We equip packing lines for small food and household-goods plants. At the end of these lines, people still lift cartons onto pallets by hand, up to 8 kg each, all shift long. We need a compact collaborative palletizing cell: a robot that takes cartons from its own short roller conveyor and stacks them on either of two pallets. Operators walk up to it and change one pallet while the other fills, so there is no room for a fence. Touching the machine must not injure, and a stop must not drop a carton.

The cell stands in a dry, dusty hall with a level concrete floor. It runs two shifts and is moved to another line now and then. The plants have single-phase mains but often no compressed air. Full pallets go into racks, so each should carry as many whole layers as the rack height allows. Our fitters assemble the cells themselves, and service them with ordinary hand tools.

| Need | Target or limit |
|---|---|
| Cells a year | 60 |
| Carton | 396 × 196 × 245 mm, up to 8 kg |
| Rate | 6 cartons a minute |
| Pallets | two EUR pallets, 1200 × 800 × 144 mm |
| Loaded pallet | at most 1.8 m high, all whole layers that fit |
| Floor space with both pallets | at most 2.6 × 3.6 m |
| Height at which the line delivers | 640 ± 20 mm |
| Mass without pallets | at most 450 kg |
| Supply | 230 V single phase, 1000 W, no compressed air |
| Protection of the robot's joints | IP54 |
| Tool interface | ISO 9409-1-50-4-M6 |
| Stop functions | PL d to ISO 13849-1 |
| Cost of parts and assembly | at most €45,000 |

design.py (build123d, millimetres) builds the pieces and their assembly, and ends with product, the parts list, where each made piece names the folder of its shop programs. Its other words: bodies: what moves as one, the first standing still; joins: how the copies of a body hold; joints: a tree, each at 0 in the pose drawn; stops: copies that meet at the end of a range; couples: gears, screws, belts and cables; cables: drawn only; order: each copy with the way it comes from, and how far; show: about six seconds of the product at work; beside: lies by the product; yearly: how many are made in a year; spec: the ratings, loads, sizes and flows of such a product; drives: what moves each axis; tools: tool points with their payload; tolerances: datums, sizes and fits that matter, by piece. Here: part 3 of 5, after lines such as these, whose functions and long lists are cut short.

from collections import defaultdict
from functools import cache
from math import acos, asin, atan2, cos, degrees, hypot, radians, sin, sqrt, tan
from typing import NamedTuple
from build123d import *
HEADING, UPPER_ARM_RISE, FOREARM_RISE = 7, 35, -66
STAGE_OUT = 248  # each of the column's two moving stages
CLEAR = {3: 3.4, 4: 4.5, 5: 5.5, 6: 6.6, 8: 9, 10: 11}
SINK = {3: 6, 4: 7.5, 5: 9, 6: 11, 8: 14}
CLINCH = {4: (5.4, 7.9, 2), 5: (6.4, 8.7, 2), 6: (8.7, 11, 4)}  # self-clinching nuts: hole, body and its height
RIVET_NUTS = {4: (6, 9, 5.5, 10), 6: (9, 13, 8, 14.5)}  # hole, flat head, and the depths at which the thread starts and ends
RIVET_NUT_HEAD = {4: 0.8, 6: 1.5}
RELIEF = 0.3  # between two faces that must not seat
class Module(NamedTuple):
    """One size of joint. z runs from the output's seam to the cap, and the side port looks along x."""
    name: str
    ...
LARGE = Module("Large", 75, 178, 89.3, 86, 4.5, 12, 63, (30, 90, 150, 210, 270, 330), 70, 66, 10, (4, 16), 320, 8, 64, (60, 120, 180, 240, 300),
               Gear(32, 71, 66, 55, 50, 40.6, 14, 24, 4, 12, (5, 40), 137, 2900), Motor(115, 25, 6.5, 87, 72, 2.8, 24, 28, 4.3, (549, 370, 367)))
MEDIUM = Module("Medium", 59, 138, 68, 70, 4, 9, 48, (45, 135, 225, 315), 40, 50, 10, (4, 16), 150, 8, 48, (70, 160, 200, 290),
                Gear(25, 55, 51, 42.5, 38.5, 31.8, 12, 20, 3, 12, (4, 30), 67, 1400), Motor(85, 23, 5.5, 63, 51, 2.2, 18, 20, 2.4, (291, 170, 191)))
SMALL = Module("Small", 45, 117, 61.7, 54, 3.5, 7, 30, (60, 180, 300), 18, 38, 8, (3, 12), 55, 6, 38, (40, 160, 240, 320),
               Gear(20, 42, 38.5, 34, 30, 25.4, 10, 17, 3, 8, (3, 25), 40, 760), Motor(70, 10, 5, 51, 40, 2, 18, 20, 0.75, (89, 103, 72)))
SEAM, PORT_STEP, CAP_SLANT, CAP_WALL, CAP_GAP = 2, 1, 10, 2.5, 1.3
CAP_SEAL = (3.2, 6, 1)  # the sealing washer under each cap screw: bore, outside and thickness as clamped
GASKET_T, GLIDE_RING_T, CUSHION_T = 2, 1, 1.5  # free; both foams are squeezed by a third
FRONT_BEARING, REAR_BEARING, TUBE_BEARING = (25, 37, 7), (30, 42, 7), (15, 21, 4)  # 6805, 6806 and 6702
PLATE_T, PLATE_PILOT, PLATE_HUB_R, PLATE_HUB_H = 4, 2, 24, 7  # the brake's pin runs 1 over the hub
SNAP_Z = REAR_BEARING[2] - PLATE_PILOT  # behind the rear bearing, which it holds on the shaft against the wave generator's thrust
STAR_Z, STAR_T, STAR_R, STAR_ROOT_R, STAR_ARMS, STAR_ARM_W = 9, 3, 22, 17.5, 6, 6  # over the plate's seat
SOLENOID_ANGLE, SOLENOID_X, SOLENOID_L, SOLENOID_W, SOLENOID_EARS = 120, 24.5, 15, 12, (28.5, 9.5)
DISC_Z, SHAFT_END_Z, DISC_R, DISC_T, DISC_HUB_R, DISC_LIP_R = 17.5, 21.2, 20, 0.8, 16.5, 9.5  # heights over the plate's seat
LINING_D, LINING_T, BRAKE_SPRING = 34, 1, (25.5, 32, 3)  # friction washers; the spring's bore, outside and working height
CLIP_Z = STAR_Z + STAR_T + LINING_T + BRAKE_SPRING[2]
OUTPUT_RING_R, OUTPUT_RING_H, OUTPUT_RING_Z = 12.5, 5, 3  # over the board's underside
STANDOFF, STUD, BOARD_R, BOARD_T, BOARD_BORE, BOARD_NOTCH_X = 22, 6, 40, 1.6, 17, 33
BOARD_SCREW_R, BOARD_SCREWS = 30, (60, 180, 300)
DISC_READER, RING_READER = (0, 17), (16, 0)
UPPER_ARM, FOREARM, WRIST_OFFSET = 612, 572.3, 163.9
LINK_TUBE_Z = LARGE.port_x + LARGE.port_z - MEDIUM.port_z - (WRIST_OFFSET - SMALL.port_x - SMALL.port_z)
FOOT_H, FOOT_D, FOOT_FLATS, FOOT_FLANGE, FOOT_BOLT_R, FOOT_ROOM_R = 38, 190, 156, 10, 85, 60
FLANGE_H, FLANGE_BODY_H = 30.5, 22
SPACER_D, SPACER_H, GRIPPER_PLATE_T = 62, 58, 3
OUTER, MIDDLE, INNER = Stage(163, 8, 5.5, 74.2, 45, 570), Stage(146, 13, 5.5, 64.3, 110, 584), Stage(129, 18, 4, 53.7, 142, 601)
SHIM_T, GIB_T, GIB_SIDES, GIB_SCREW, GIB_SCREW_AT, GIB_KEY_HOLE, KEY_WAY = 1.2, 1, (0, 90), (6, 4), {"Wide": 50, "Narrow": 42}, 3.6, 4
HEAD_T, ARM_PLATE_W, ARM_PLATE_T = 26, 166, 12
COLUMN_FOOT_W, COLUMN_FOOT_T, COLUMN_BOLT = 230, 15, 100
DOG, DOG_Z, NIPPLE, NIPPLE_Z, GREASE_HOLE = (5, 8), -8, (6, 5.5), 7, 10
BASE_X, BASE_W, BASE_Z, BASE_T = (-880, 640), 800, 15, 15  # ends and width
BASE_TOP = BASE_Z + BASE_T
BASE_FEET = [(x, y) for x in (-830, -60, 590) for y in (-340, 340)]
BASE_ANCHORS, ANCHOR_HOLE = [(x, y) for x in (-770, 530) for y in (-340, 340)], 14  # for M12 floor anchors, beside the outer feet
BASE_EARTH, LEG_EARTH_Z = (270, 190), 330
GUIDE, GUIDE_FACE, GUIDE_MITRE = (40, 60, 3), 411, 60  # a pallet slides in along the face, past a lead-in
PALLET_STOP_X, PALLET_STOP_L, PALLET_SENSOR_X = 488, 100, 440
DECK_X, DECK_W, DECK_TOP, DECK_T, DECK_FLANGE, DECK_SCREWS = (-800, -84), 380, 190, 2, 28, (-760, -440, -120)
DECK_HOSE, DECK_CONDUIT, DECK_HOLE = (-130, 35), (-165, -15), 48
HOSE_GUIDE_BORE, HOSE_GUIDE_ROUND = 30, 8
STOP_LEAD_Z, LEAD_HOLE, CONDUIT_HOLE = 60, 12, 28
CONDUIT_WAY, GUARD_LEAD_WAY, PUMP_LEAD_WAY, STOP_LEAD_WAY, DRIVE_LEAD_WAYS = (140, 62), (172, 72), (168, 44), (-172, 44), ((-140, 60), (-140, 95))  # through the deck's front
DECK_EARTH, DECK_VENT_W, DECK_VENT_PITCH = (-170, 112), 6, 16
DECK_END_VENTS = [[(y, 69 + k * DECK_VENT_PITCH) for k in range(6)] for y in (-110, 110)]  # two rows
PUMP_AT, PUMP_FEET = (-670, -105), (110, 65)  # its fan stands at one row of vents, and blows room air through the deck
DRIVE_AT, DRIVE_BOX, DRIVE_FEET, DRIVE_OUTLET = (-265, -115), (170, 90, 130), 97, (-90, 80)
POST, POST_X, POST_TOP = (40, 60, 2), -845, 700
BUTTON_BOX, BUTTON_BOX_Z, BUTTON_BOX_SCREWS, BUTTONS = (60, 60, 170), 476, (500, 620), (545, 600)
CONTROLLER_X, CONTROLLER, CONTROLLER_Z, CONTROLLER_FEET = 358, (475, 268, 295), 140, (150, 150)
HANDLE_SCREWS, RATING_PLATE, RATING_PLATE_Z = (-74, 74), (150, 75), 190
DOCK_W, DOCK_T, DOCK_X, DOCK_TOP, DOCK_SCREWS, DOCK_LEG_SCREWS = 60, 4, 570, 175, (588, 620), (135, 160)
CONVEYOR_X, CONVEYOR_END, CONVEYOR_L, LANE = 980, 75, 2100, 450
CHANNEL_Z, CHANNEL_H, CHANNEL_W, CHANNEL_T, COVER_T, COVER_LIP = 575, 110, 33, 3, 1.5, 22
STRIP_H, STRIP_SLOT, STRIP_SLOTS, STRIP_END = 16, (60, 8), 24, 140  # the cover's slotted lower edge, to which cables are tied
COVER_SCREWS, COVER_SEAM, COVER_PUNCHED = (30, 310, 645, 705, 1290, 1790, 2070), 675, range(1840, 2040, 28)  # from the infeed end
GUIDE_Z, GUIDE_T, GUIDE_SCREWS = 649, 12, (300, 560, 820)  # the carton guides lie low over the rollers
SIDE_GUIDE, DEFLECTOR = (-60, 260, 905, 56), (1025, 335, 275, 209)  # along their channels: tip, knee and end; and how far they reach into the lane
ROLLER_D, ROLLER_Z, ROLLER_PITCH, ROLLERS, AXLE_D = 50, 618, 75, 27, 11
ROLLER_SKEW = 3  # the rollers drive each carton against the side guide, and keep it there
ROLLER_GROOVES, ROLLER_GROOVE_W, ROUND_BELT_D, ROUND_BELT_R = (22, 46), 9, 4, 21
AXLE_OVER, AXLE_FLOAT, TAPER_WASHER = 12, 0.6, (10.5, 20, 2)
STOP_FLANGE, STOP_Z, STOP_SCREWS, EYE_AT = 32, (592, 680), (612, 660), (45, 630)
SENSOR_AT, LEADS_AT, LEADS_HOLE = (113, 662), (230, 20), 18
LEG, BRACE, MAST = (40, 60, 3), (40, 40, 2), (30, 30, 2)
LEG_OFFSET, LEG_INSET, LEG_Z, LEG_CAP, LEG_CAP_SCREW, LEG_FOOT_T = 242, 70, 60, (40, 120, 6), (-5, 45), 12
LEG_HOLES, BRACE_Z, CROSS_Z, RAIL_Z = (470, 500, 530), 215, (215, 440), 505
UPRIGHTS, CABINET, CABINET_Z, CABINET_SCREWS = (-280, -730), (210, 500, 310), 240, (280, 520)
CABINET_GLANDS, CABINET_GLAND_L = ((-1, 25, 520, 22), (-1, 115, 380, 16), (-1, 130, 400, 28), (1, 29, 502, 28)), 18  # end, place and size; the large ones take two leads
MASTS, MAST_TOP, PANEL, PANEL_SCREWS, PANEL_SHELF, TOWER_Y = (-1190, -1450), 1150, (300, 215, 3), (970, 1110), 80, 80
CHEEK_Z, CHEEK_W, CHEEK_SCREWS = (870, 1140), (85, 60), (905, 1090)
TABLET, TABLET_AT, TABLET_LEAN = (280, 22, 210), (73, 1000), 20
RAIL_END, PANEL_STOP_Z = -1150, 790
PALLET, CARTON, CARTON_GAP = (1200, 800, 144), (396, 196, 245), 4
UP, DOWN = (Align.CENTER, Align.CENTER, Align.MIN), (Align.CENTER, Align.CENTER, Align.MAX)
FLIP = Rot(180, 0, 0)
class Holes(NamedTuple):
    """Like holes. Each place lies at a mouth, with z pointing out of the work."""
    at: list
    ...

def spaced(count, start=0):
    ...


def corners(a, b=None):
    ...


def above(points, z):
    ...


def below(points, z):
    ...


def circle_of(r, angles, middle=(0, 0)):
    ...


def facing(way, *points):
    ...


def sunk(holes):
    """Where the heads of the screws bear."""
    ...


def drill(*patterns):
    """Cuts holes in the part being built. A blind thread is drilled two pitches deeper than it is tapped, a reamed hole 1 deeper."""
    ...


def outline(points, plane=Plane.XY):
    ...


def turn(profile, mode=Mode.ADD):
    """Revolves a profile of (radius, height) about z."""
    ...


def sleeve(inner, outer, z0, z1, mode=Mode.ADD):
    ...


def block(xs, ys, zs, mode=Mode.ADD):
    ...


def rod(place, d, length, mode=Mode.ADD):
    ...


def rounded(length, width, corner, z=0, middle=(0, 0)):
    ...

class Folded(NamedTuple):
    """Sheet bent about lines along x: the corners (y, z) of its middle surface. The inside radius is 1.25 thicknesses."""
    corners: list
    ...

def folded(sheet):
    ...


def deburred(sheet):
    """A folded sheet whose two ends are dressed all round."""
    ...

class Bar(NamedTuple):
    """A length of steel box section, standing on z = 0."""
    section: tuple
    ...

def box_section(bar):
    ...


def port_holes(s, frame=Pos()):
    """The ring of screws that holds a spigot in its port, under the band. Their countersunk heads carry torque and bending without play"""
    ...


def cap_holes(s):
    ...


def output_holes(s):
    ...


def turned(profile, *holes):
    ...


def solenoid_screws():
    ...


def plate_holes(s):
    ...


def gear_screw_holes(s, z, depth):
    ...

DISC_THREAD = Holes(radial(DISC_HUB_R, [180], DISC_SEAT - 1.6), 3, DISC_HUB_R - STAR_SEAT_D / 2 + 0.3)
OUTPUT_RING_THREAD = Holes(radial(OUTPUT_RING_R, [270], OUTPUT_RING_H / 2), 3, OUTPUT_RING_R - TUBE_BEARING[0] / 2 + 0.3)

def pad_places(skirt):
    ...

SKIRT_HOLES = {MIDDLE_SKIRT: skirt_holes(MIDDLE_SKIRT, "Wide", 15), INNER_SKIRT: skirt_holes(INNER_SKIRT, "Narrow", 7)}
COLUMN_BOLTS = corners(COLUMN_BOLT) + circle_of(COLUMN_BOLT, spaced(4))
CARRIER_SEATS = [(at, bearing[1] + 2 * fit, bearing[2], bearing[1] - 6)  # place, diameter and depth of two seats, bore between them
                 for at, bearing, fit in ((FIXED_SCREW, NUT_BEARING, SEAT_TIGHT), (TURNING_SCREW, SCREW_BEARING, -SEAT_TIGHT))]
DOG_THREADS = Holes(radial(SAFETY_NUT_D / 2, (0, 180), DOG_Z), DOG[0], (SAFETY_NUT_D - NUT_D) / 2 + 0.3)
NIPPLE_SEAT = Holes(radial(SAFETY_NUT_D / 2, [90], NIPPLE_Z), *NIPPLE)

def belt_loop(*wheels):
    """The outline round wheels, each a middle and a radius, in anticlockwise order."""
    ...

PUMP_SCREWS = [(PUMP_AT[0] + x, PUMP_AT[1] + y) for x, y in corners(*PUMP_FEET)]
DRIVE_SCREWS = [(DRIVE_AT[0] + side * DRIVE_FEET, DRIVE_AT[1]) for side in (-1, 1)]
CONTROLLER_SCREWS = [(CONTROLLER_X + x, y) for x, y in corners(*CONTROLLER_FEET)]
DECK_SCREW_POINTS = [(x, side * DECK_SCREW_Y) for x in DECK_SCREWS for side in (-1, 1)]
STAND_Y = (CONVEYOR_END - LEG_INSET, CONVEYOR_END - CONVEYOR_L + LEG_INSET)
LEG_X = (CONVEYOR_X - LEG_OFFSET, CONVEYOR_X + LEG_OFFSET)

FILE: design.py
DOCK_SCREW_POINTS = [(x, STAND_Y[0]) for x in DOCK_SCREWS]
BASE_THREADS = [Holes(above(points, BASE_T), d, BASE_T, "tap through")
                for points, d in ((BASE_FEET, 12), (COLUMN_BOLTS + DOCK_SCREW_POINTS, 8), (PUMP_SCREWS + DRIVE_SCREWS + CONTROLLER_SCREWS + DECK_SCREW_POINTS + [BASE_EARTH], 6))]
ANCHOR_HOLES = Holes(above(BASE_ANCHORS, BASE_T), ANCHOR_HOLE, BASE_T)


def make_base_plate():
    with BuildPart() as plate:
        with BuildSketch():
            with Locations((sum(BASE_X) / 2, 0)):
                RectangleRounded(BASE_X[1] - BASE_X[0], BASE_W, 10)
        extrude(amount=BASE_T)
        drill(*BASE_THREADS, ANCHOR_HOLES)
    return plate.part


GUIDE_X = BASE_X[0] + 45
PALLET_GUIDE = Bar(GUIDE, BASE_X[1] - 10 - GUIDE_X, [Holes(facing((-1, 0, 0), (-GUIDE[0] / 2, 0, PALLET_SENSOR_X - GUIDE_X)), 12, GUIDE[2], "tap through", pitch=1),
                                                     Holes(facing((1, 0, 0), (GUIDE[0] / 2, 0, PALLET_SENSOR_X - GUIDE_X)), 20, GUIDE[2])])  # the sensor and its window
PALLET_STOP = Bar(GUIDE, PALLET_STOP_L)
STOP_POST = Bar(POST, POST_TOP - BASE_TOP, [Holes(facing((1, 0, 0), *[(POST[0] / 2, 0, z - BASE_TOP) for z in (STOP_LEAD_Z, POST_TOP - 30)]), LEAD_HOLE, POST[2]),
                                            *[Holes(facing((0, side, 0), *[(0, side * POST[1] / 2, z - BASE_TOP) for z in BUTTON_BOX_SCREWS]), d, POST[2])
                                              for side, d in ((-1, CLEAR[6] + 0.4), (1, SINK[6] + 1))]])  # the screws' heads pass through the far wall


def make_pallet_guide():
    """The pallet runs along its +x side."""
    return box_section(PALLET_GUIDE._replace(start=-GUIDE[0], mitre=GUIDE_MITRE))


def make_pallet_stop():
    return box_section(PALLET_STOP)


def make_stop_button_post():
    return box_section(STOP_POST)


def deck_sheet():
    y, low, high = (DECK_W - DECK_T) / 2, BASE_TOP + DECK_T / 2, DECK_TOP - DECK_T / 2
    edge = DECK_W / 2 + DECK_FLANGE
    return Folded([(-edge, low), (-y, low), (-y, high), (y, high), (y, low), (edge, low)], DECK_T, DECK_X,
                  [Holes(above(DECK_SCREW_POINTS, BASE_TOP + DECK_T), CLEAR[6] + 1, DECK_T), Holes(above([DECK_HOSE], DECK_TOP), DECK_HOLE, DECK_T),
                   Holes(above([DECK_CONDUIT], DECK_TOP), DECK_HOLE, DECK_T)])


def make_deck():
    return deburred(deck_sheet())


DECK_INSIDE = DECK_TOP - DECK_T
DECK_LEAD_WAYS = [GUARD_LEAD_WAY, PUMP_LEAD_WAY, STOP_LEAD_WAY, *DRIVE_LEAD_WAYS]


def deck_wall(holes, vents, notch=None):
    """A wall across the deck. Holes (place, diameter) and vents (place, length) are placed by their y and their height over the floor."""
    width, height = DECK_W - 2 * DECK_T, DECK_INSIDE - BASE_TOP
    with BuildPart() as wall:
        with BuildSketch() as face:
            Rectangle(width, height - 1, align=(Align.CENTER, Align.MAX))
            fillet(face.vertices().group_by(Axis.Y)[-1], 3)
            with Locations((0, -DECK_INSIDE)):
                for at, length in vents:
                    with Locations(at):
                        SlotOverall(length, DECK_VENT_W, mode=Mode.SUBTRACT)
                for at, d in holes:
                    with Locations(at):
                        Circle(d / 2, mode=Mode.SUBTRACT)
                if notch:
                    RectangleRounded(*notch, 1, align=(Align.CENTER, Align.MIN), mode=Mode.SUBTRACT)
        extrude(amount=DECK_T)
    return wall.part


def make_deck_end():
    """Closes the deck's rear, with slots for the pump's air and a hole for the stop button's lead"""
    return deck_wall([((0, STOP_LEAD_Z), LEAD_HOLE)], [(at, 90) for row in DECK_END_VENTS for at in row])


def make_deck_front():
    """Closes the deck behind the column, over the column's foot. Every lead passes in a grommet, and no finger passes the vents"""
    return deck_wall([*[(at, LEAD_HOLE) for at in DECK_LEAD_WAYS], (CONDUIT_WAY, CONDUIT_HOLE), (DECK_EARTH, RIVET_NUTS[6][0])],
                     [((y, 140 + k * DECK_VENT_PITCH), 70) for y in (-135, 135) for k in range(3)], (COLUMN_FOOT_W + 2, OUTER.bottom + 1))


def make_hose_guide():
    """Hose and conduit slide through its round mouths as the column rises and sinks"""
    bore, r, height = HOSE_GUIDE_BORE / 2, DECK_HOLE / 2 - 0.2, 2 * HOSE_GUIDE_ROUND + 1
    with BuildPart() as guide:
        turn([(bore, 3 - height), (r, 3 - height), (r, 0), (r + 4, 0), (r + 4, 3, 1), (bore, 3)])
        fillet(guide.edges().filter_by(GeomType.CIRCLE).group_by(SortBy.RADIUS)[0], HOSE_GUIDE_ROUND - 0.5)
    return guide.part


def make_grommet(bore, hole_d, lip=3, t=DECK_T):
    hole = hole_d / 2
    return turned([(bore / 2, -t - 2), (hole + lip, -t - 2, 1), (hole + lip, -t), (hole, -t), (hole, 0), (hole + lip, 0), (hole + lip, 2, 1), (bore / 2, 2)])


def dock_sheet():
    face = LEG_X[0] - LEG[0] / 2 - RIVET_NUT_HEAD[6]
    return Folded([(DOCK_X, BASE_TOP + DOCK_T / 2), (face - DOCK_T / 2, BASE_TOP + DOCK_T / 2), (face - DOCK_T / 2, DOCK_TOP)], DOCK_T, (-DOCK_W / 2, DOCK_W / 2),
                  [Holes(above([(0, x) for x in DOCK_SCREWS], BASE_TOP + DOCK_T), CLEAR[8] + 1, DOCK_T),
                   Holes(facing((0, -1, 0), *[(0, face - DOCK_T, z) for z in DOCK_LEG_SCREWS]), CLEAR[6] + 1, DOCK_T)])


def make_docking_angle():
    return folded(dock_sheet())


def make_vacuum_pump():
    with BuildPart() as pump:
        extrude(rounded(2 * PUMP_FEET[0] + 24, 2 * PUMP_FEET[1] + 24, 8), 4)
        block((-90, 60), (-35, 35), (4, 30))
        rod(Pos(-125, 0, 72) * Rot(0, 90, 0), 108, 165)  # motor, with its fan at the free end
        rod(Pos(40, 0, 72) * Rot(0, 90, 0), 94, 85)  # vane chamber
        rod(Pos(125, 0, 90) * Rot(0, 90, 0), 50, 60)  # inlet filter
        block((-80, -10), (-30, 30), (110, 142))  # terminal box
        drill(Holes(above(corners(*PUMP_FEET), 4), CLEAR[6], 4))
    return pump.part


DRIVE_GLANDS = Holes(facing((1, 0, 0), *[(DRIVE_BOX[0] / 2, y - DRIVE_AT[1], z - BASE_TOP) for y, z in DRIVE_LEAD_WAYS])
                     + facing((-1, 0, 0), (-DRIVE_BOX[0] / 2, DRIVE_OUTLET[0] - DRIVE_AT[1], DRIVE_OUTLET[1] - BASE_TOP)), 12, 12)


def make_lift_drive():
    """Its terminals lie under the screwed lid of its steel case"""
    length, width, height = DRIVE_BOX
    with BuildPart() as drive:
        extrude(rounded(2 * DRIVE_FEET + 20, 50, 4), 4)
        for inset, z, thickness in ((0, 4, height - 15), (1, height - 11, 1.5), (0, height - 9.5, 13.5)):  # case, seal and lid
            extrude(rounded(length - 2 * inset, width - 2 * inset, 6 - inset, z), thickness)
        drill(Holes(above([(-DRIVE_FEET, 0), (DRIVE_FEET, 0)], 4), CLEAR[6], 4), DRIVE_GLANDS)
    return drive.part


CONTROLLER_THREADS = Holes(above([(x, 0) for x in HANDLE_SCREWS], CONTROLLER_Z - BASE_TOP + CONTROLLER[2]), 6, 12)
HANDLE_HOLES = Holes(above([(x, 0) for x in HANDLE_SCREWS], 44), CLEAR[6], 44, sink=(SINK[6], 36))


def make_controller():
    length, width, height = CONTROLLER
    low = CONTROLLER_Z - BASE_TOP
    with BuildPart() as box:
        block((-length / 2, length / 2), (18 - width / 2, width / 2), (low, low + height))
        block((3 - length / 2, length / 2 - 3), (14 - width / 2, 18 - width / 2), (low + 3, low + height - 3))  # door seal
        block((-length / 2, length / 2), (-width / 2, 14 - width / 2), (low, low + height))  # door
        fillet(box.edges().filter_by(Axis.Y).filter_by(lambda e: e.length > 10), 4)
        rod(Pos(55 - length / 2, -width / 2, low + height / 2) * Rot(90, 0, 0), 28, 4)  # lock
        block((-RATING_PLATE[0] / 2, RATING_PLATE[0] / 2), (-width / 2 - 1, -width / 2), (low + RATING_PLATE_Z - RATING_PLATE[1] / 2, low + RATING_PLATE_Z + RATING_PLATE[1] / 2))
        block((-length / 2 - 6, -length / 2), (-40, 80), (low + 130, low + 250))  # air filter
        with Locations(Pos(-length / 2 - 6, 20, low + 190) * Rot(0, 90, 0)), GridLocations(12, 0, 9, 1):
            Box(6, 100, 4, align=UP, mode=Mode.SUBTRACT)  # its louvres
        for x in (-CONTROLLER_FEET[0], CONTROLLER_FEET[0]):
            block((x - 15, x + 15), (-CONTROLLER_FEET[1] - 12, CONTROLLER_FEET[1] + 12), (0, 4))
            block((x - 15, x + 15), (-20, 20), (4, low))
        drill(Holes(above(corners(*CONTROLLER_FEET), 4), CLEAR[6], 4), CONTROLLER_THREADS)
    return box.part


def make_controller_handle():
    with BuildPart() as handle:
        extrude(outline([(-88, 0), (-56, 0), (-52, 30), (52, 30), (56, 0), (88, 0), (86, 22), (62, 44), (-62, 44), (-86, 22)], Plane.XZ), 13, both=True)
        drill(HANDLE_HOLES)
    return handle.part


STATION_THREADS = Holes(below([(LEG_CAP_SCREW[0], side * LEG_CAP_SCREW[1]) for side in (-1, 1)], 0), 6, 10)


def make_stop_station():
    with BuildPart() as station:
        extrude(rounded(80, 130, 6), 33)
        extrude(rounded(78, 128, 5, 33), 1.5)  # the lid's seam
        extrude(rounded(80, 130, 6, 34.5), 35.5)
        rod(Pos(0, 0, 70), 28, 12)
        drill(STATION_THREADS)
    return station.part


def make_stop_button():
    return turned([(0, 82), (10, 82), (10, 90), (20, 90), (20, 102, 4), (0, 102)])


BUTTON_BOX_THREADS = Holes(facing((0, 1, 0), *[(0, 0, z) for z in BUTTON_BOX_SCREWS]), 6, 12)


def make_button_box():
    width, depth, height = BUTTON_BOX
    with BuildPart() as box:
        for inset, ys in ((0, (-20, 0)), (1, (-21.5, -20)), (0, (-depth, -21.5))):  # base, seam and lid
            block((inset - width / 2, width / 2 - inset), ys, (BUTTON_BOX_Z + inset, BUTTON_BOX_Z + height - inset))
        fillet(box.edges().filter_by(Axis.Y), 4)
        drill(BUTTON_BOX_THREADS)
    return box.part


def make_push_button():
    return turned([(0, 0), (14, 0), (14, 7, 1), (11, 7), (11, 10, 1), (0, 10)])


# ================================================================ conveyor; channel and cover lie along x, and y points away from the rollers
ROLLER_AT = [(k - (ROLLERS - 1) / 2) * ROLLER_PITCH for k in range(ROLLERS)]
COVER_SCREW_AT = [(at - CONVEYOR_L / 2, CHANNEL_W - 9) for at in COVER_SCREWS]
BOTH_ENDS = (-1, 1)
AXLE_SHIFT = (LANE + CHANNEL_T) / 2 * tan(radians(ROLLER_SKEW))  # each axle's near end lies further back, and its far end as much further on

WASHER_SEATS = LANE / 2 / cos(radians(ROLLER_SKEW)) - TAPER_WASHER[2], (LANE / 2 + CHANNEL_T) / cos(radians(ROLLER_SKEW)) + TAPER_WASHER[2]
LEG_SCREW_AT = [(end * (CONVEYOR_L / 2 - LEG_INSET) + side * LEG_CAP_SCREW[1], LEG_OFFSET - LANE / 2 - LEG_CAP_SCREW[0]) for end in BOTH_ENDS for side in (-1, 1)]
STOP_SCREW_IN = STOP_FLANGE - 10


def channel_sheet():
    t, low, high = CHANNEL_T, CHANNEL_Z, CHANNEL_Z + CHANNEL_H
    web = lambda *points: facing((0, 1, 0), *[(x, t, z) for x, z in points])
    return Folded([(CHANNEL_W, low + t / 2), (t / 2, low + t / 2), (t / 2, high - t / 2), (CHANNEL_W, high - t / 2)], t, (-CONVEYOR_L / 2, CONVEYOR_L / 2),
                  [Holes(web(*[(x - AXLE_SHIFT, ROLLER_Z) for x in ROLLER_AT]), AXLE_D + 0.3, t),
                   Holes(web(*[(end * (CONVEYOR_L / 2 - STOP_SCREW_IN), z) for end in BOTH_ENDS for z in STOP_SCREWS]), CLEAR[5] + 0.5, t),
                   Holes(web(*[(end * (CONVEYOR_L / 2 - SENSOR_AT[0]), SENSOR_AT[1]) for end in BOTH_ENDS]), 12, t, "tap through", pitch=1),
                   Holes(above(COVER_SCREW_AT, high), CLINCH[4][0], t), Holes(below(LEG_SCREW_AT, low), CLINCH[6][0], t),
                   Holes(below([(end * (CONVEYOR_L / 2 - LEADS_AT[0]), LEADS_AT[1]) for end in BOTH_ENDS], low), LEADS_HOLE, t),
                   Holes(web(*[(x, GUIDE_Z + GUIDE_T / 2) for x in GUIDE_SCREWS]), CLEAR[5] + 0.5, t)])


def make_conveyor_channel():
    return deburred(channel_sheet())


COVERS = {"Infeed": (-CONVEYOR_L / 2, COVER_SEAM - CONVEYOR_L / 2 - 0.5), "Channel": (COVER_SEAM - CONVEYOR_L / 2 + 0.5, CONVEYOR_L / 2)}


def cover_sheet(name):
    t, top, face, (x0, x1) = COVER_T, CHANNEL_Z + CHANNEL_H, CHANNEL_W + 2 + COVER_T, COVERS[name]
    slots = [((k - (STRIP_SLOTS - 1) / 2) * ROLLER_PITCH, STRIP_H / 2, *STRIP_SLOT) for k in range(STRIP_SLOTS)]
    notches = [(end * CONVEYOR_L / 2, 0, 2 * STRIP_END, 2 * STRIP_H + 1) for end in BOTH_ENDS]  # for the legs
    own = lambda places: [at for at in places if x0 <= at[0] <= x1]
    return Folded([(face - t / 2, CHANNEL_Z - STRIP_H), (face - t / 2, top + t / 2), (face - COVER_LIP, top + t / 2)], t, (x0, x1),
                  [Holes(above(own(COVER_SCREW_AT), top + t), CLEAR[4] + 0.5, t), Holes(facing((0, 1, 0), (x0 + EYE_AT[0], face, EYE_AT[1]), (x1 - EYE_AT[0], face, EYE_AT[1])), 20, t),
                   *[Holes(above(own([(x - CONVEYOR_L / 2, CHANNEL_W - 9) for x in COVER_PUNCHED]), top + t), 7, t)] * (name == "Channel")], own(slots + notches))


def make_channel_cover():
    return deburred(cover_sheet("Channel"))


def make_infeed_cover():
    return deburred(cover_sheet("Infeed"))


CARTON_GUIDE_THREADS = Holes(facing((0, 1, 0), *[(x, 0, GUIDE_T / 2) for x in GUIDE_SCREWS]), 5, 15, "tap")


def carton_guide(tip, knee, end, reach):
    """The deflector pushes each carton over to the near side of the lane. The skewed rollers then lay it against the side guide, and hold it there as it waits at the end stop."""
    with BuildPart() as guide:
        with BuildSketch() as plan:
            add(outline([(tip, 0), (tip, -1.5), (knee, -reach), (end, -reach), (end, 0)]))
            fillet(plan.vertices().filter_by(lambda corner: corner.Y < -2), 20)
        extrude(amount=GUIDE_T)
        drill(CARTON_GUIDE_THREADS)
    return guide.part


def make_side_guide():
    return carton_guide(*SIDE_GUIDE)


def make_deflector():
    return carton_guide(*DEFLECTOR)


def stop_sheet():
    t, y = CHANNEL_T, (LANE - CHANNEL_T) / 2
    return Folded([(-y, -STOP_FLANGE), (-y, -t / 2), (y, -t / 2), (y, -STOP_FLANGE)], t, STOP_Z,
                  [Holes([at for side in (-1, 1) for at in facing((0, side, 0), *[(z, side * LANE / 2, -STOP_SCREW_IN) for z in STOP_SCREWS])], CLINCH[5][0], t)])


def make_end_stop():
    return folded(stop_sheet())


def make_roller():
    r, half = ROLLER_D / 2, LANE / 2 - 3
    with BuildPart() as roller:
        sleeve(AXLE_D / 2 + 0.1, r, -half, half)
        sleeve(AXLE_D / 2, r - 1.5, 60 - half, half - 14, Mode.SUBTRACT)
        for z in ROLLER_GROOVES:
            sleeve(ROUND_BELT_R - ROUND_BELT_D / 2, r, z - half - ROLLER_GROOVE_W / 2, z - half + ROLLER_GROOVE_W / 2, Mode.SUBTRACT)
    return roller.part


def axle_end(side, seat, r=AXLE_D / 2):
    """From the roller out to the tip: a collar that reaches to seat, and a stub."""
    half = LANE / 2
    return [(AXLE_D / 2, side * (half - 2.8)), (8, side * (half - 2.8)), (8, side * seat), (r, side * seat), (r, side * (half + AXLE_OVER), 1), (0, side * (half + AXLE_OVER))]


def make_roller_axle():
    return turned(axle_end(-1, LANE / 2 - AXLE_FLOAT)[::-1] + axle_end(1, LANE / 2 - AXLE_FLOAT))


def make_motor_roller_axle():
    """A nut on its M10 end clamps it, between two taper washers, to one channel, which takes the motor's torque"""
    with BuildPart() as axle:
        turn(axle_end(-1, WASHER_SEATS[0], 5)[::-1] + axle_end(1, LANE / 2 - 2 * AXLE_FLOAT))
        rod(Pos(0, 0, 65 - LANE / 2), 40, 220)  # motor and gear
    return axle.part


def make_taper_washer():
    bore, outside, t = TAPER_WASHER
    with BuildPart() as washer:
        sleeve(bore / 2, outside / 2, 0, 2 * t)
        split(bisect_by=Plane(Pos(0, 0, t) * Rot(ROLLER_SKEW, 0, 0)), keep=Keep.BOTTOM)
    return washer.part


def make_round_belt():
    with BuildPart() as belt:
        with BuildSketch(Plane.YZ), Locations((ROUND_BELT_R, 0)):
            Circle(ROUND_BELT_D / 2)
        sweep(path=belt_loop(*[((x, 0), ROUND_BELT_R) for x in (0, ROLLER_PITCH * cos(radians(ROLLER_SKEW)))]).face().outer_wire())
    return belt.part


def make_carton_sensor():
    return turned([(0, -CHANNEL_T - 1), (6, -CHANNEL_T - 1), (6, 0), (8, 0), (8, 4), (6, 4), (6, 22), (0, 22)])


LEG_TOP = CHANNEL_Z - LEG_CAP[2]
CONVEYOR_LEG = Bar(LEG, LEG_TOP - LEG_Z, [Holes(facing((-1, 0, 0), *[(-LEG[0] / 2, 0, z - LEG_Z) for z in LEG_HOLES]), 11, LEG[2]),
                                          Holes(facing((-1, 0, 0), *[(-LEG[0] / 2, 0, z - LEG_Z) for z in DOCK_LEG_SCREWS]), RIVET_NUTS[6][0], LEG[2]),
                                          Holes(facing((1, 0, 0), (LEG[0] / 2, 0, LEG_EARTH_Z - LEG_Z)), RIVET_NUTS[6][0], LEG[2])])
CROSS_TUBE = Bar(BRACE, 2 * LEG_OFFSET - LEG[0], [Holes([Pos(0, -BRACE[1] / 2, 40) * Rot(90, 0, 0)], 5, BRACE[2])])
LONG_BRACE = Bar(BRACE, STAND_Y[0] - STAND_Y[1] - LEG[1], [Holes([Pos(0, -BRACE[1] / 2, 40) * Rot(90, 0, 0)], 5, BRACE[2])])
MAST_RAIL = Bar(BRACE, RAIL_END - STAND_Y[1] - LEG[1] / 2)  # it ends short of the cabinet, whose door swings out between brace and channel
UPRIGHT_Z, MAST_Z = BRACE_Z + BRACE[1] / 2, BRACE_Z - BRACE[1] / 2
CABINET_UPRIGHT = Bar(BRACE, CHANNEL_Z - STRIP_H - 3 - UPRIGHT_Z, [Holes(facing((side, 0, 0), *[(side * BRACE[0] / 2, 0, z - UPRIGHT_Z) for z in CABINET_SCREWS]), d, BRACE[2])
                                                    for side, d in ((1, CLEAR[6] + 0.4), (-1, SINK[6] + 1))])  # the screws' heads pass through the outer wall
PANEL_MAST = Bar(MAST, MAST_TOP - 12 - MAST_Z, [Holes(facing((x, y, 0), *[(x * MAST[0] / 2, y * MAST[1] / 2, z - MAST_Z) for z in heights]), RIVET_NUTS[4][0], MAST[2])
                                                for x, y, heights in ((1, 0, PANEL_SCREWS), (0, 1, CHEEK_SCREWS), (0, -1, CHEEK_SCREWS))])


def make_conveyor_leg():
    return box_section(CONVEYOR_LEG)


def make_cross_tube():
    return box_section(CROSS_TUBE)


def make_long_brace():
    return box_section(LONG_BRACE)


def make_mast_rail():
    return box_section(MAST_RAIL)


def make_cabinet_upright():
    return box_section(CABINET_UPRIGHT)


def make_panel_mast():
    return box_section(PANEL_MAST)


LEG_CAP_HOLES = Holes(below([(LEG_CAP_SCREW[0], side * LEG_CAP_SCREW[1]) for side in (-1, 1)], 0), CLEAR[6] + 1, LEG_CAP[2])
LEG_FOOT_THREAD = Holes([Pos(0, 0, LEG_FOOT_T)], 12, LEG_FOOT_T, "tap through")


def make_leg_cap():
    with BuildPart() as plate:
        extrude(rounded(*LEG_CAP[:2], 4), LEG_CAP[2])
        drill(LEG_CAP_HOLES)
    return plate.part


def make_leg_foot():
    with BuildPart() as plate:
        extrude(rounded(*LEG[:2], 4), LEG_FOOT_T)
        drill(LEG_FOOT_THREAD)
    return plate.part


CABINET_THREADS = Holes(facing((-1, 0, 0), *[(0, y, z) for y in UPRIGHTS for z in CABINET_SCREWS]), 6, 14)


def make_cabinet():
    depth, length, height = CABINET
    ys = (sum(UPRIGHTS) / 2 - length / 2, sum(UPRIGHTS) / 2 + length / 2)
    with BuildPart() as cabinet:
        block((0, depth - 16), ys, (CABINET_Z, CABINET_Z + height))
        block((depth - 16, depth), (ys[0] + 3, ys[1] - 3), (CABINET_Z + 3, CABINET_Z + height - 3))  # door
        block((60, 130), (ys[0] - 8, ys[0]), (CABINET_Z + 40, CABINET_Z + 110))  # mains inlet
        for end, x, z, d in CABINET_GLANDS:
            rod(facing((0, end, 0), (x, ys[end > 0], z))[0], d, CABINET_GLAND_L)
        drill(CABINET_THREADS)
    return cabinet.part


TABLET_SCREWS, TOWER_SCREWS = [(x, MAST_TOP - z) for x in (-80, 80) for z in (115, 175)], [(TOWER_Y + x, -PANEL_SHELF / 2) for x in (-16, 16)]
MAST_SCREWS = [(side * (MASTS[0] - MASTS[1]) / 2, z) for side in (-1, 1) for z in PANEL_SCREWS]


def panel_sheet():
    """It stands on the masts' outer faces at y = 0; its shelf reaches back over them."""
    length, height, t = PANEL
    return Folded([(t / 2, MAST_TOP - height), (t / 2, MAST_TOP - t / 2), (-PANEL_SHELF, MAST_TOP - t / 2)], t, (-length / 2, length / 2),
                  [Holes(facing((0, 1, 0), *[(x, t, z) for x, z in MAST_SCREWS + TABLET_SCREWS]), CLEAR[4] + 0.5, t),
                   Holes(above(TOWER_SCREWS, MAST_TOP), CLEAR[4] + 0.5, t), Holes(above([(TOWER_Y, -PANEL_SHELF / 2)], MAST_TOP), 18, t),
                   Holes(facing((0, 1, 0), *[(x, t, MAST_TOP - 18) for x in (-60, 60)]), 7, t)])


def make_tablet_panel():
    return folded(panel_sheet())


def make_panel_cheek():
    """One at each side of the panel. Its x runs from the mast's outer face towards the conveyor."""
    (low, high), (wide, narrow) = CHEEK_Z, CHEEK_W
    with BuildPart() as cheek:
        with BuildSketch() as flat:
            Polygon((0, low), (narrow, low), (wide, low + wide - narrow), (wide, high), (0, high), align=None)
            fillet(flat.vertices(), 6)
            with Locations(*[(MAST[0] / 2, z) for z in CHEEK_SCREWS]):
                Circle((CLEAR[4] + 0.5) / 2, mode=Mode.SUBTRACT)
        extrude(amount=PANEL[2])
    return cheek.part


TABLET_THREADS = Holes(facing((0, -1, 0), *[(x, PANEL[2], z) for x, z in TABLET_SCREWS]), 4, 8)
TOWER_THREADS, TOWER_INLET = Holes(below([(-16, 0), (16, 0)], 0), 4, 8), Holes(below([(0, 0)], 0), 12, 12)


def make_tablet():
    with BuildPart() as tablet:
        with Locations(Pos(0, *TABLET_AT) * Rot(TABLET_LEAN, 0, 0)):
            Box(*TABLET)
        fillet(tablet.edges().sort_by(SortBy.LENGTH)[:4], 10)
        block((-90, 90), (PANEL[2], TABLET_AT[0] - 8), (MAST_TOP - 185, MAST_TOP - 105))  # holder
        lean = Pos(0, *TABLET_AT) * Rot(TABLET_LEAN, 0, 0)
        drill(TABLET_THREADS, *[Holes([lean * at for at in facing((0, -1, 0), *[(side * (TABLET[0] / 2 - 16), -TABLET[1] / 2, z) for z in (-78, -26, 26, 78)])], 7, 3) for side in (-1, 1)])  # sunk screws
    return tablet.part


def make_tower_base():
    return turned([(0, 0), (24, 0), (24, 14), (30, 18), (30, 34), (0, 34)], TOWER_THREADS, TOWER_INLET)


def make_tower_lamp():
    return turned([(0, 0), (32, 0), (32, 7, 1), (30, 7), (30, 58), (0, 58)])


def make_tower_buzzer():
    with BuildPart() as buzzer:
        turn([(0, 0), (32, 0), (32, 7, 1), (30, 7), (29, 66, 1), (0, 66)])
        with Locations((0, 0, 54)), PolarLocations(29, 20):
            Box(8, 3, 8, align=UP, mode=Mode.SUBTRACT)  # sound slots
    return buzzer.part


# ================================================================ what the cell works on
def make_pallet():
    length, width, height = PALLET
    board, timber = 22, 78
    with BuildPart() as pallet:
        for y, w in ((-350, 100), (0, 145), (350, 100)):
            block((-length / 2, length / 2), (y - w / 2, y + w / 2), (0, board))
            for x in (-527.5, 0, 527.5):
                block((x - 72.5, x + 72.5), (y - w / 2, y + w / 2), (board, board + timber))
        for x in (-527.5, 0, 527.5):
            block((x - 72.5, x + 72.5), (-width / 2, width / 2), (board + timber, height - board))
        for y, w in ((-327.5, 145), (-164, 100), (0, 145), (164, 100), (327.5, 145)):
            block((-length / 2, length / 2), (y - w / 2, y + w / 2), (height - board, height))
    return pallet.part


def make_carton():
    length, width, height = CARTON
    with BuildPart() as carton:
        Box(length, width, height, align=UP)
        chamfer(carton.edges(), 2)
        block((-length / 2, length / 2), (-1, 1), (height - 0.3, height), Mode.SUBTRACT)  # the flaps' seam, under its tape
    return carton.part


WORLD, MIDDLE_AT, TOP_AT = Pos(), Pos(0, 0, STAGE_OUT), Pos(0, 0, 2 * STAGE_OUT)
ARM_PLATE_AT = TOP_AT * Pos(0, 0, INNER.top + HEAD_T)
OUT1 = ARM_PLATE_AT * Pos(0, 0, ARM_PLATE_T + FOOT_H)
J1 = OUT1 * Rot(0, 0, HEADING - 90)
OUT2 = J1 * LARGE.port
J2 = OUT2 * Rot(0, 0, 90 + UPPER_ARM_RISE)
J3 = J2 * Pos(UPPER_ARM, 0, LARGE.port_z - MEDIUM.port_z) * Rot(0, 0, 180)
OUT3 = J3 * Rot(0, 0, 180 + FOREARM_RISE - UPPER_ARM_RISE)
J4 = OUT3 * Pos(FOREARM, 0, SMALL.port_z - LINK_TUBE_Z) * FLIP * Rot(0, 0, 180)
OUT4 = J4 * Rot(0, 0, 180 + FOREARM_RISE)
J5 = OUT4 * SMALL.port.inverse()
OUT5 = J5 * Rot(0, 0, 90)
J6 = OUT5 * SMALL.port.inverse()
OUT6 = J6 * Rot(0, 0, 180 - HEADING)
GRIPPER = OUT6 * Pos(0, 0, -FLANGE_H - SPACER_H)
CONVEYOR_Y = CONVEYOR_END - CONVEYOR_L / 2
NEAR_SIDE, FAR_SIDE = (Pos(CONVEYOR_X - side * LANE / 2, CONVEYOR_Y) * Rot(0, 0, side * 90) for side in (1, -1))
PANEL_AT = Pos(LEG_X[1] + BRACE[0] / 2 + MAST[0] + RIVET_NUT_HEAD[4], sum(MASTS) / 2) * Rot(0, 0, -90)
PANEL_STOP_AT = Plane((LEG_X[1] + BRACE[0] / 2 + MAST[0], MASTS[0], PANEL_STOP_Z), (0, 0, 1), (1, 0, 0)).location  # the operator's own emergency stop, under the tablet


class ArmAxis(NamedTuple):
    name: str
    size: Module
    at: Location
    output_at: Location
    case: str  # the body that carries the housing
    output: str
    range: tuple
    peak: int
    speed: int


def both_ways(angle, reach=360):
    return -reach - angle, reach - angle


AXES = [ArmAxis("base", LARGE, J1, OUT1, "shoulder link", "column top", both_ways(HEADING), 330, 120),
        ArmAxis("shoulder", LARGE, J2, OUT2, "upper arm", "shoulder link", both_ways(UPPER_ARM_RISE), 330, 120),
        ArmAxis("elbow", MEDIUM, J3, OUT3, "upper arm", "forearm", both_ways(FOREARM_RISE - UPPER_ARM_RISE, 165), 150, 180),  # further on, the links meet
        ArmAxis("wrist 1", SMALL, J4, OUT4, "forearm", "wrist 1 link", both_ways(FOREARM_RISE), 56, 180),
        ArmAxis("wrist 2", SMALL, J5, OUT5, "wrist 1 link", "wrist 2 link", both_ways(90), 56, 180),
        ArmAxis("wrist 3", SMALL, J6, OUT6, "wrist 2 link", "tool", both_ways(-HEADING), 56, 180)]

# ================================================================ where each copy stands, on which body, and how it gets there
PLACES, BODIES, JOINS = defaultdict(list), defaultdict(list, ground=[]), []
X, Y, Z = Vector(1, 0, 0), Vector(0, 1, 0), Vector(0, 0, 1)
LOCKED, LOCKED_COUNTERSUNK = "Thread lock screw", "Thread lock countersunk screw"  # with a patch; the other threads on arm, gripper and lift drive get liquid thread lock


def place(piece, body, *places):
    """Sets copies of a piece on a body, and gives their names."""
    first = len(PLACES[piece]) + 1
    PLACES[piece] += places
    names = [f"{piece}-{first + k}" for k in range(len(places))]
    BODIES[body] += names
    return names


def point(frame, at=(0, 0, 0)):
    return [round(v, 4) for v in (frame * Pos(*at)).position]


def way(frame, direction):
    return [round(v, 6) for v in (frame * Pos(*direction)).position - frame.position]


def put(copies, frame=None, direction=Z, travel=60):
    return {"put": copies, "from": way(frame, direction), "travel": travel} if frame else {"put": copies}


def moved_in(copies, frame, *moves):
    return {"put": copies, "path": [way(frame, move) for move in moves]}


def group(name, steps):
    return {"group": name, "steps": steps}


def stretched_on(copies):
    """Endless bands and belts are stretched or slid over their seats, not opened"""
    return {"put": copies, "in_place": "opened"}


def join(kind, copies, other):
    JOINS.extend([copy, other[0], kind] for copy in copies)


def push_in(copies, seats, travel):
    """The steps for one pattern of fasteners: those that point the same way go in together."""
    steps = {}
    for name, seat in zip(copies, seats):
        steps.setdefault(tuple(round(v, 3) for v in way(seat, Z)), put([], seat, Z, travel))["put"].append(name)
    return list(steps.values())


def screw_in(size, body, frame, seats, kind="Cap screw", room=5):
    seats = [frame * seat for seat in seats]
    return push_in(place(f"{kind} M{size[0]}x{size[1]}", body, *seats), seats, size[1] + room)


def rivet_in(d, body, wall, frame, seats):
    seats = [frame * seat for seat in seats]
    nuts = place(f"Rivet nut M{d}", body, *seats)
    join("crimp", nuts, wall)  # drawn up with a rivet tool until they fold
    return push_in(nuts, seats, 20)


def clinch_in(d, sheet, frame, holes):
    seats = [frame * at * Pos(0, 0, -holes.depth) * FLIP for at in holes.at]
    nuts = place(f"Clinch nut M{d}", "ground", *seats)
    join("press", nuts, sheet)
    return push_in(nuts, seats, 10)


def bearing(name, at, inner_body, outer_body):
    return place(f"{name} inner ring", inner_body, at) + place(f"{name} outer ring", outer_body, at)


def joint_module(axis):
    """Builds one joint on the bench, without its cap. A mandrel through the shaft's bore leads the magnets into the stator.
    Each bearing is pressed on by its tight ring only, and its other ring slides into place."""
    s, at, out, case, output, rotor, n = axis.size, axis.at, axis.output_at, axis.case, axis.output, f"{axis.name} rotor", axis.size.name
    rear, deck, wall_at = at * Pos(0, 0, s.plate_z), at * Pos(0, 0, s.board_z), at * Pos(0, 0, s.seat_z + RELIEF)
    casting, shaft = place(f"{n} housing", case, at), place(f"{n} rotor shaft", rotor, at)
    stator, magnets = place(f"{n} stator", case, at) + place(f"{n} windings", case, at), place(f"{n} rotor", rotor, at)
    generator, flexspline = place(f"{n} wave generator", rotor, at), place(f"{n} flexspline", case, at)
    spline = place(f"{n} circular spline", output, out)
    gear = generator + flexspline + spline + place(f"{n} output bearing inner ring", output, out) + place(f"{n} output bearing outer ring", case, at)
    plate, flange, tube = place(f"{n} bearing plate", case, rear), place(f"{n} output flange", output, out), place(f"{n} cable tube", output, out)
    wall, seal = place(f"{n} seal plate", case, wall_at), place("Shaft seal", case, wall_at)
    front_bearing = bearing("Front bearing", at * Pos(0, 0, s.gear_z - FRONT_BEARING[2]), rotor, output)
    rear_bearing = bearing("Rear bearing", rear * Pos(0, 0, -PLATE_PILOT), rotor, case)
    tube_bearing = bearing("Tube bearing", rear * Pos(0, 0, SHAFT_END_Z - TUBE_BEARING[2]), output, rotor)
    solenoid_at, ring_at = rear * Rot(0, 0, SOLENOID_ANGLE) * Pos(0, 0, PLATE_T), deck * Pos(0, 0, OUTPUT_RING_Z)
    disc, ring = place("Motor encoder disc", rotor, rear * Pos(0, 0, DISC_Z)), place("Output encoder ring", output, ring_at)
    board = place("Drive board", case, deck)
    readers = place("Motor encoder reader", case, deck * Pos(*DISC_READER) * FLIP), place("Output encoder reader", case, deck * Pos(*RING_READER, BOARD_T))
    join("glue", stator[:1] + wall, casting), join("glue", magnets + generator, shaft), join("glue", tube, flange), join("glue", rear_bearing[1:], plate)
    join("press", front_bearing[:1] + rear_bearing[:1] + tube_bearing[1:], shaft), join("press", seal, wall)
    star = place("Star wheel", f"{axis.name} star wheel", rear * Pos(0, 0, STAR_Z))
    linings = place("Friction washer", rotor, rear * Pos(0, 0, STAR_Z - LINING_T), rear * Pos(0, 0, STAR_Z + STAR_T + LINING_T) * FLIP)
    spring = place(f"{n} brake spring", rotor, rear * Pos(0, 0, CLIP_Z - BRAKE_SPRING[2]))
    join("solder", readers[0] + readers[1], board)
    posts = above(circle_of(BOARD_SCREW_R, BOARD_SCREWS), 0)
    pillars = place(f"Standoff M3x{s.pillar}", case, *[at * p for p in above(circle_of(s.cap_screw_r, s.cap_screws), s.pillar_z)])
    PARTS[axis.name] = {"motor": [stator[0], magnets[0]], "brake": linings[1:] + star,
                        "gear": generator + (flexspline if axis.size is LARGE else spline)}  # the large joints turn their cases, the others their outputs
    return [group(f"{axis.name} shaft", [put(shaft), put(magnets, at, Z, 90), put(rear_bearing, at, Z, 30),
                                         put(place("Snap ring 30", rotor, rear * Pos(0, 0, SNAP_Z)), at, Z, 30), put(tube_bearing, at, Z, 10)]),
            group(f"{axis.name} seal plate", [put(wall), put(seal, at, -Z, 10)]),
            group(f"{axis.name} output", [put(flange), put(tube, at, Z, 40), put(place("Preload washer", output, out * Pos(0, 0, s.floor_z)), at, Z, 150)]),
            group(f"{axis.name} board", [put(board), put(readers[0], at, -Z, 10), put(readers[1], at, Z, 10)]),
            group(f"{axis.name} encoder disc", [put(disc), *screw_in((3, 4), rotor, rear * Pos(0, 0, DISC_Z), DISC_THREAD.at, "Set screw")]),
            group(f"{axis.name} encoder ring", [put(ring), *screw_in((3, 5), output, ring_at, OUTPUT_RING_THREAD.at, "Set screw")]),
            group(f"{axis.name} joint", [
                put(casting), put(stator, at, -Z, 120), put(plate, at, Z, 100), *screw_in((3, 10), case, rear, plate_holes(s)["housing"].at, LOCKED),
                put([f"@{axis.name} shaft"], at, -Z, 140), put([f"@{axis.name} seal plate"], at, -Z, 70), put(gear, at, -Z, 70),
                *screw_in(s.gear.screw, case, at, gear_screw_holes(s, s.race_z + 1, 0).at, LOCKED), put(front_bearing, at, -Z, 20),
                put(place(f"{n} glide ring", output, out * Pos(0, 0, SEAM - GLIDE_RING_T)), at, -Z, 20), put(place(f"{n} ring cushion", output, out), at, -Z, 20),
                put([f"@{axis.name} output"], at, -Z, 160), *screw_in(s.gear.screw, output, out, sunk(output_holes(s)["gear"]), LOCKED),
                *[put(layer, at, Z, 90) for layer in (linings[:1], star, linings[1:], spring, place("Circlip 25", rotor, at * Pos(0, 0, s.clip_z)))],
                put(place("Brake solenoid", case, solenoid_at) + place("Brake pin", case, solenoid_at), at, Z, 90), *screw_in((3, 8), case, rear * Pos(0, 0, 2), solenoid_screws(), LOCKED),
                put([f"@{axis.name} encoder disc"], at, Z, 90), put(place(f"Standoff M3x{STANDOFF}", case, *[rear * Pos(0, 0, PLATE_T) * p for p in posts]), at, Z, 90),
                put([f"@{axis.name} board"], at, Z, 70), *(screw_in((3, 8), case, deck * Pos(0, 0, BOARD_T), posts, LOCKED) if s is not SMALL else []),
                put(pillars, at, Z, 90), put([f"@{axis.name} encoder ring"], at, Z, 60)])]


def close_port(s, body, port):
    return [*screw_in(s.ring_screw, body, port, sunk(port_holes(s)), LOCKED_COUNTERSUNK), stretched_on(place(f"{s.name} seal band", body, port * Pos(0, 0, -s.band_w)))]


def close_cap(axis):
    s, seats = axis.size, sunk(cap_holes(axis.size))
    return [put(place(f"{s.name} gasket", axis.case, axis.at * s.rim), axis.at, Z, 60), put(place(f"{s.name} cap", axis.case, axis.at), axis.at, Z, 60),
            put(place("Sealing washer M3", axis.case, *[axis.at * at for at in seats]), axis.at, Z, 20),
            *screw_in((3, 12), axis.case, axis.at, [at * Pos(0, 0, CAP_SEAL[2]) for at in seats])]


def fit_guard(name, g, body, at, travel, liner, under, angles=(0,)):
    shell, liners = place(name, body, at), place(liner, body, *[at * Rot(0, 0, angle) for angle in angles])
    join("glue", liners, [under])
    return [group(f"{body} guard", [put(shell), *rivet_in(4, body, shell, at, g.holes.at)]), *[put([pad], at, -X, 70) for pad in liners], put([f"@{body} guard"], at, -X, travel)]


def backing(size, side, body, at):
    """What lies behind a pad: on two sides of a stage a gib, on the others a shim."""
    return place(f"{size} gib", body, at * Pos(0, 0, SHIM_T - GIB_T)) if side in GIB_SIDES else place(f"{size} pad shim", body, at)


def gib_screws(body, frame, threads, proud):
    seats = [frame * at * Pos(0, 0, proud) for at in threads.at]
    return push_in(place("Gib screw", body, *seats), seats, 10)


def fit_skirt(name, skirt, size, body, stage_at, screw_length):
    """The skirt goes under its stage, and takes the lower pads."""
    at, holes = stage_at * Pos(0, 0, skirt.bottom), SKIRT_HOLES[skirt]
    steps = [put(place(name, body, at), WORLD, -Z, STAGE_OUT + 100), *screw_in((6, screw_length), body, at, sunk(holes["tube"])), *gib_screws(body, at, holes["gibs"], SHIM_T - GIB_T)]
    for side, seat in zip(spaced(4), (at * p for p in pad_places(skirt))):
        steps += [put(backing(size, side, body, seat), seat, Z, 10), put(place(f"{size} glide pad", body, seat * Pos(0, 0, SHIM_T)), seat, Z, 10)]
    return steps


def fit_safety_nut(name, body, at):
    nut, nipple_at = place(name, body, at), at * NIPPLE_SEAT.at[0]
    nipple = place("Grease nipple", body, nipple_at)
    join("press", nipple, nut)
    return [put(nut, WORLD, Z, 130), put(nipple, nipple_at, Z, 10), *screw_in(DOG, body, at, DOG_THREADS.at, "Set screw")]
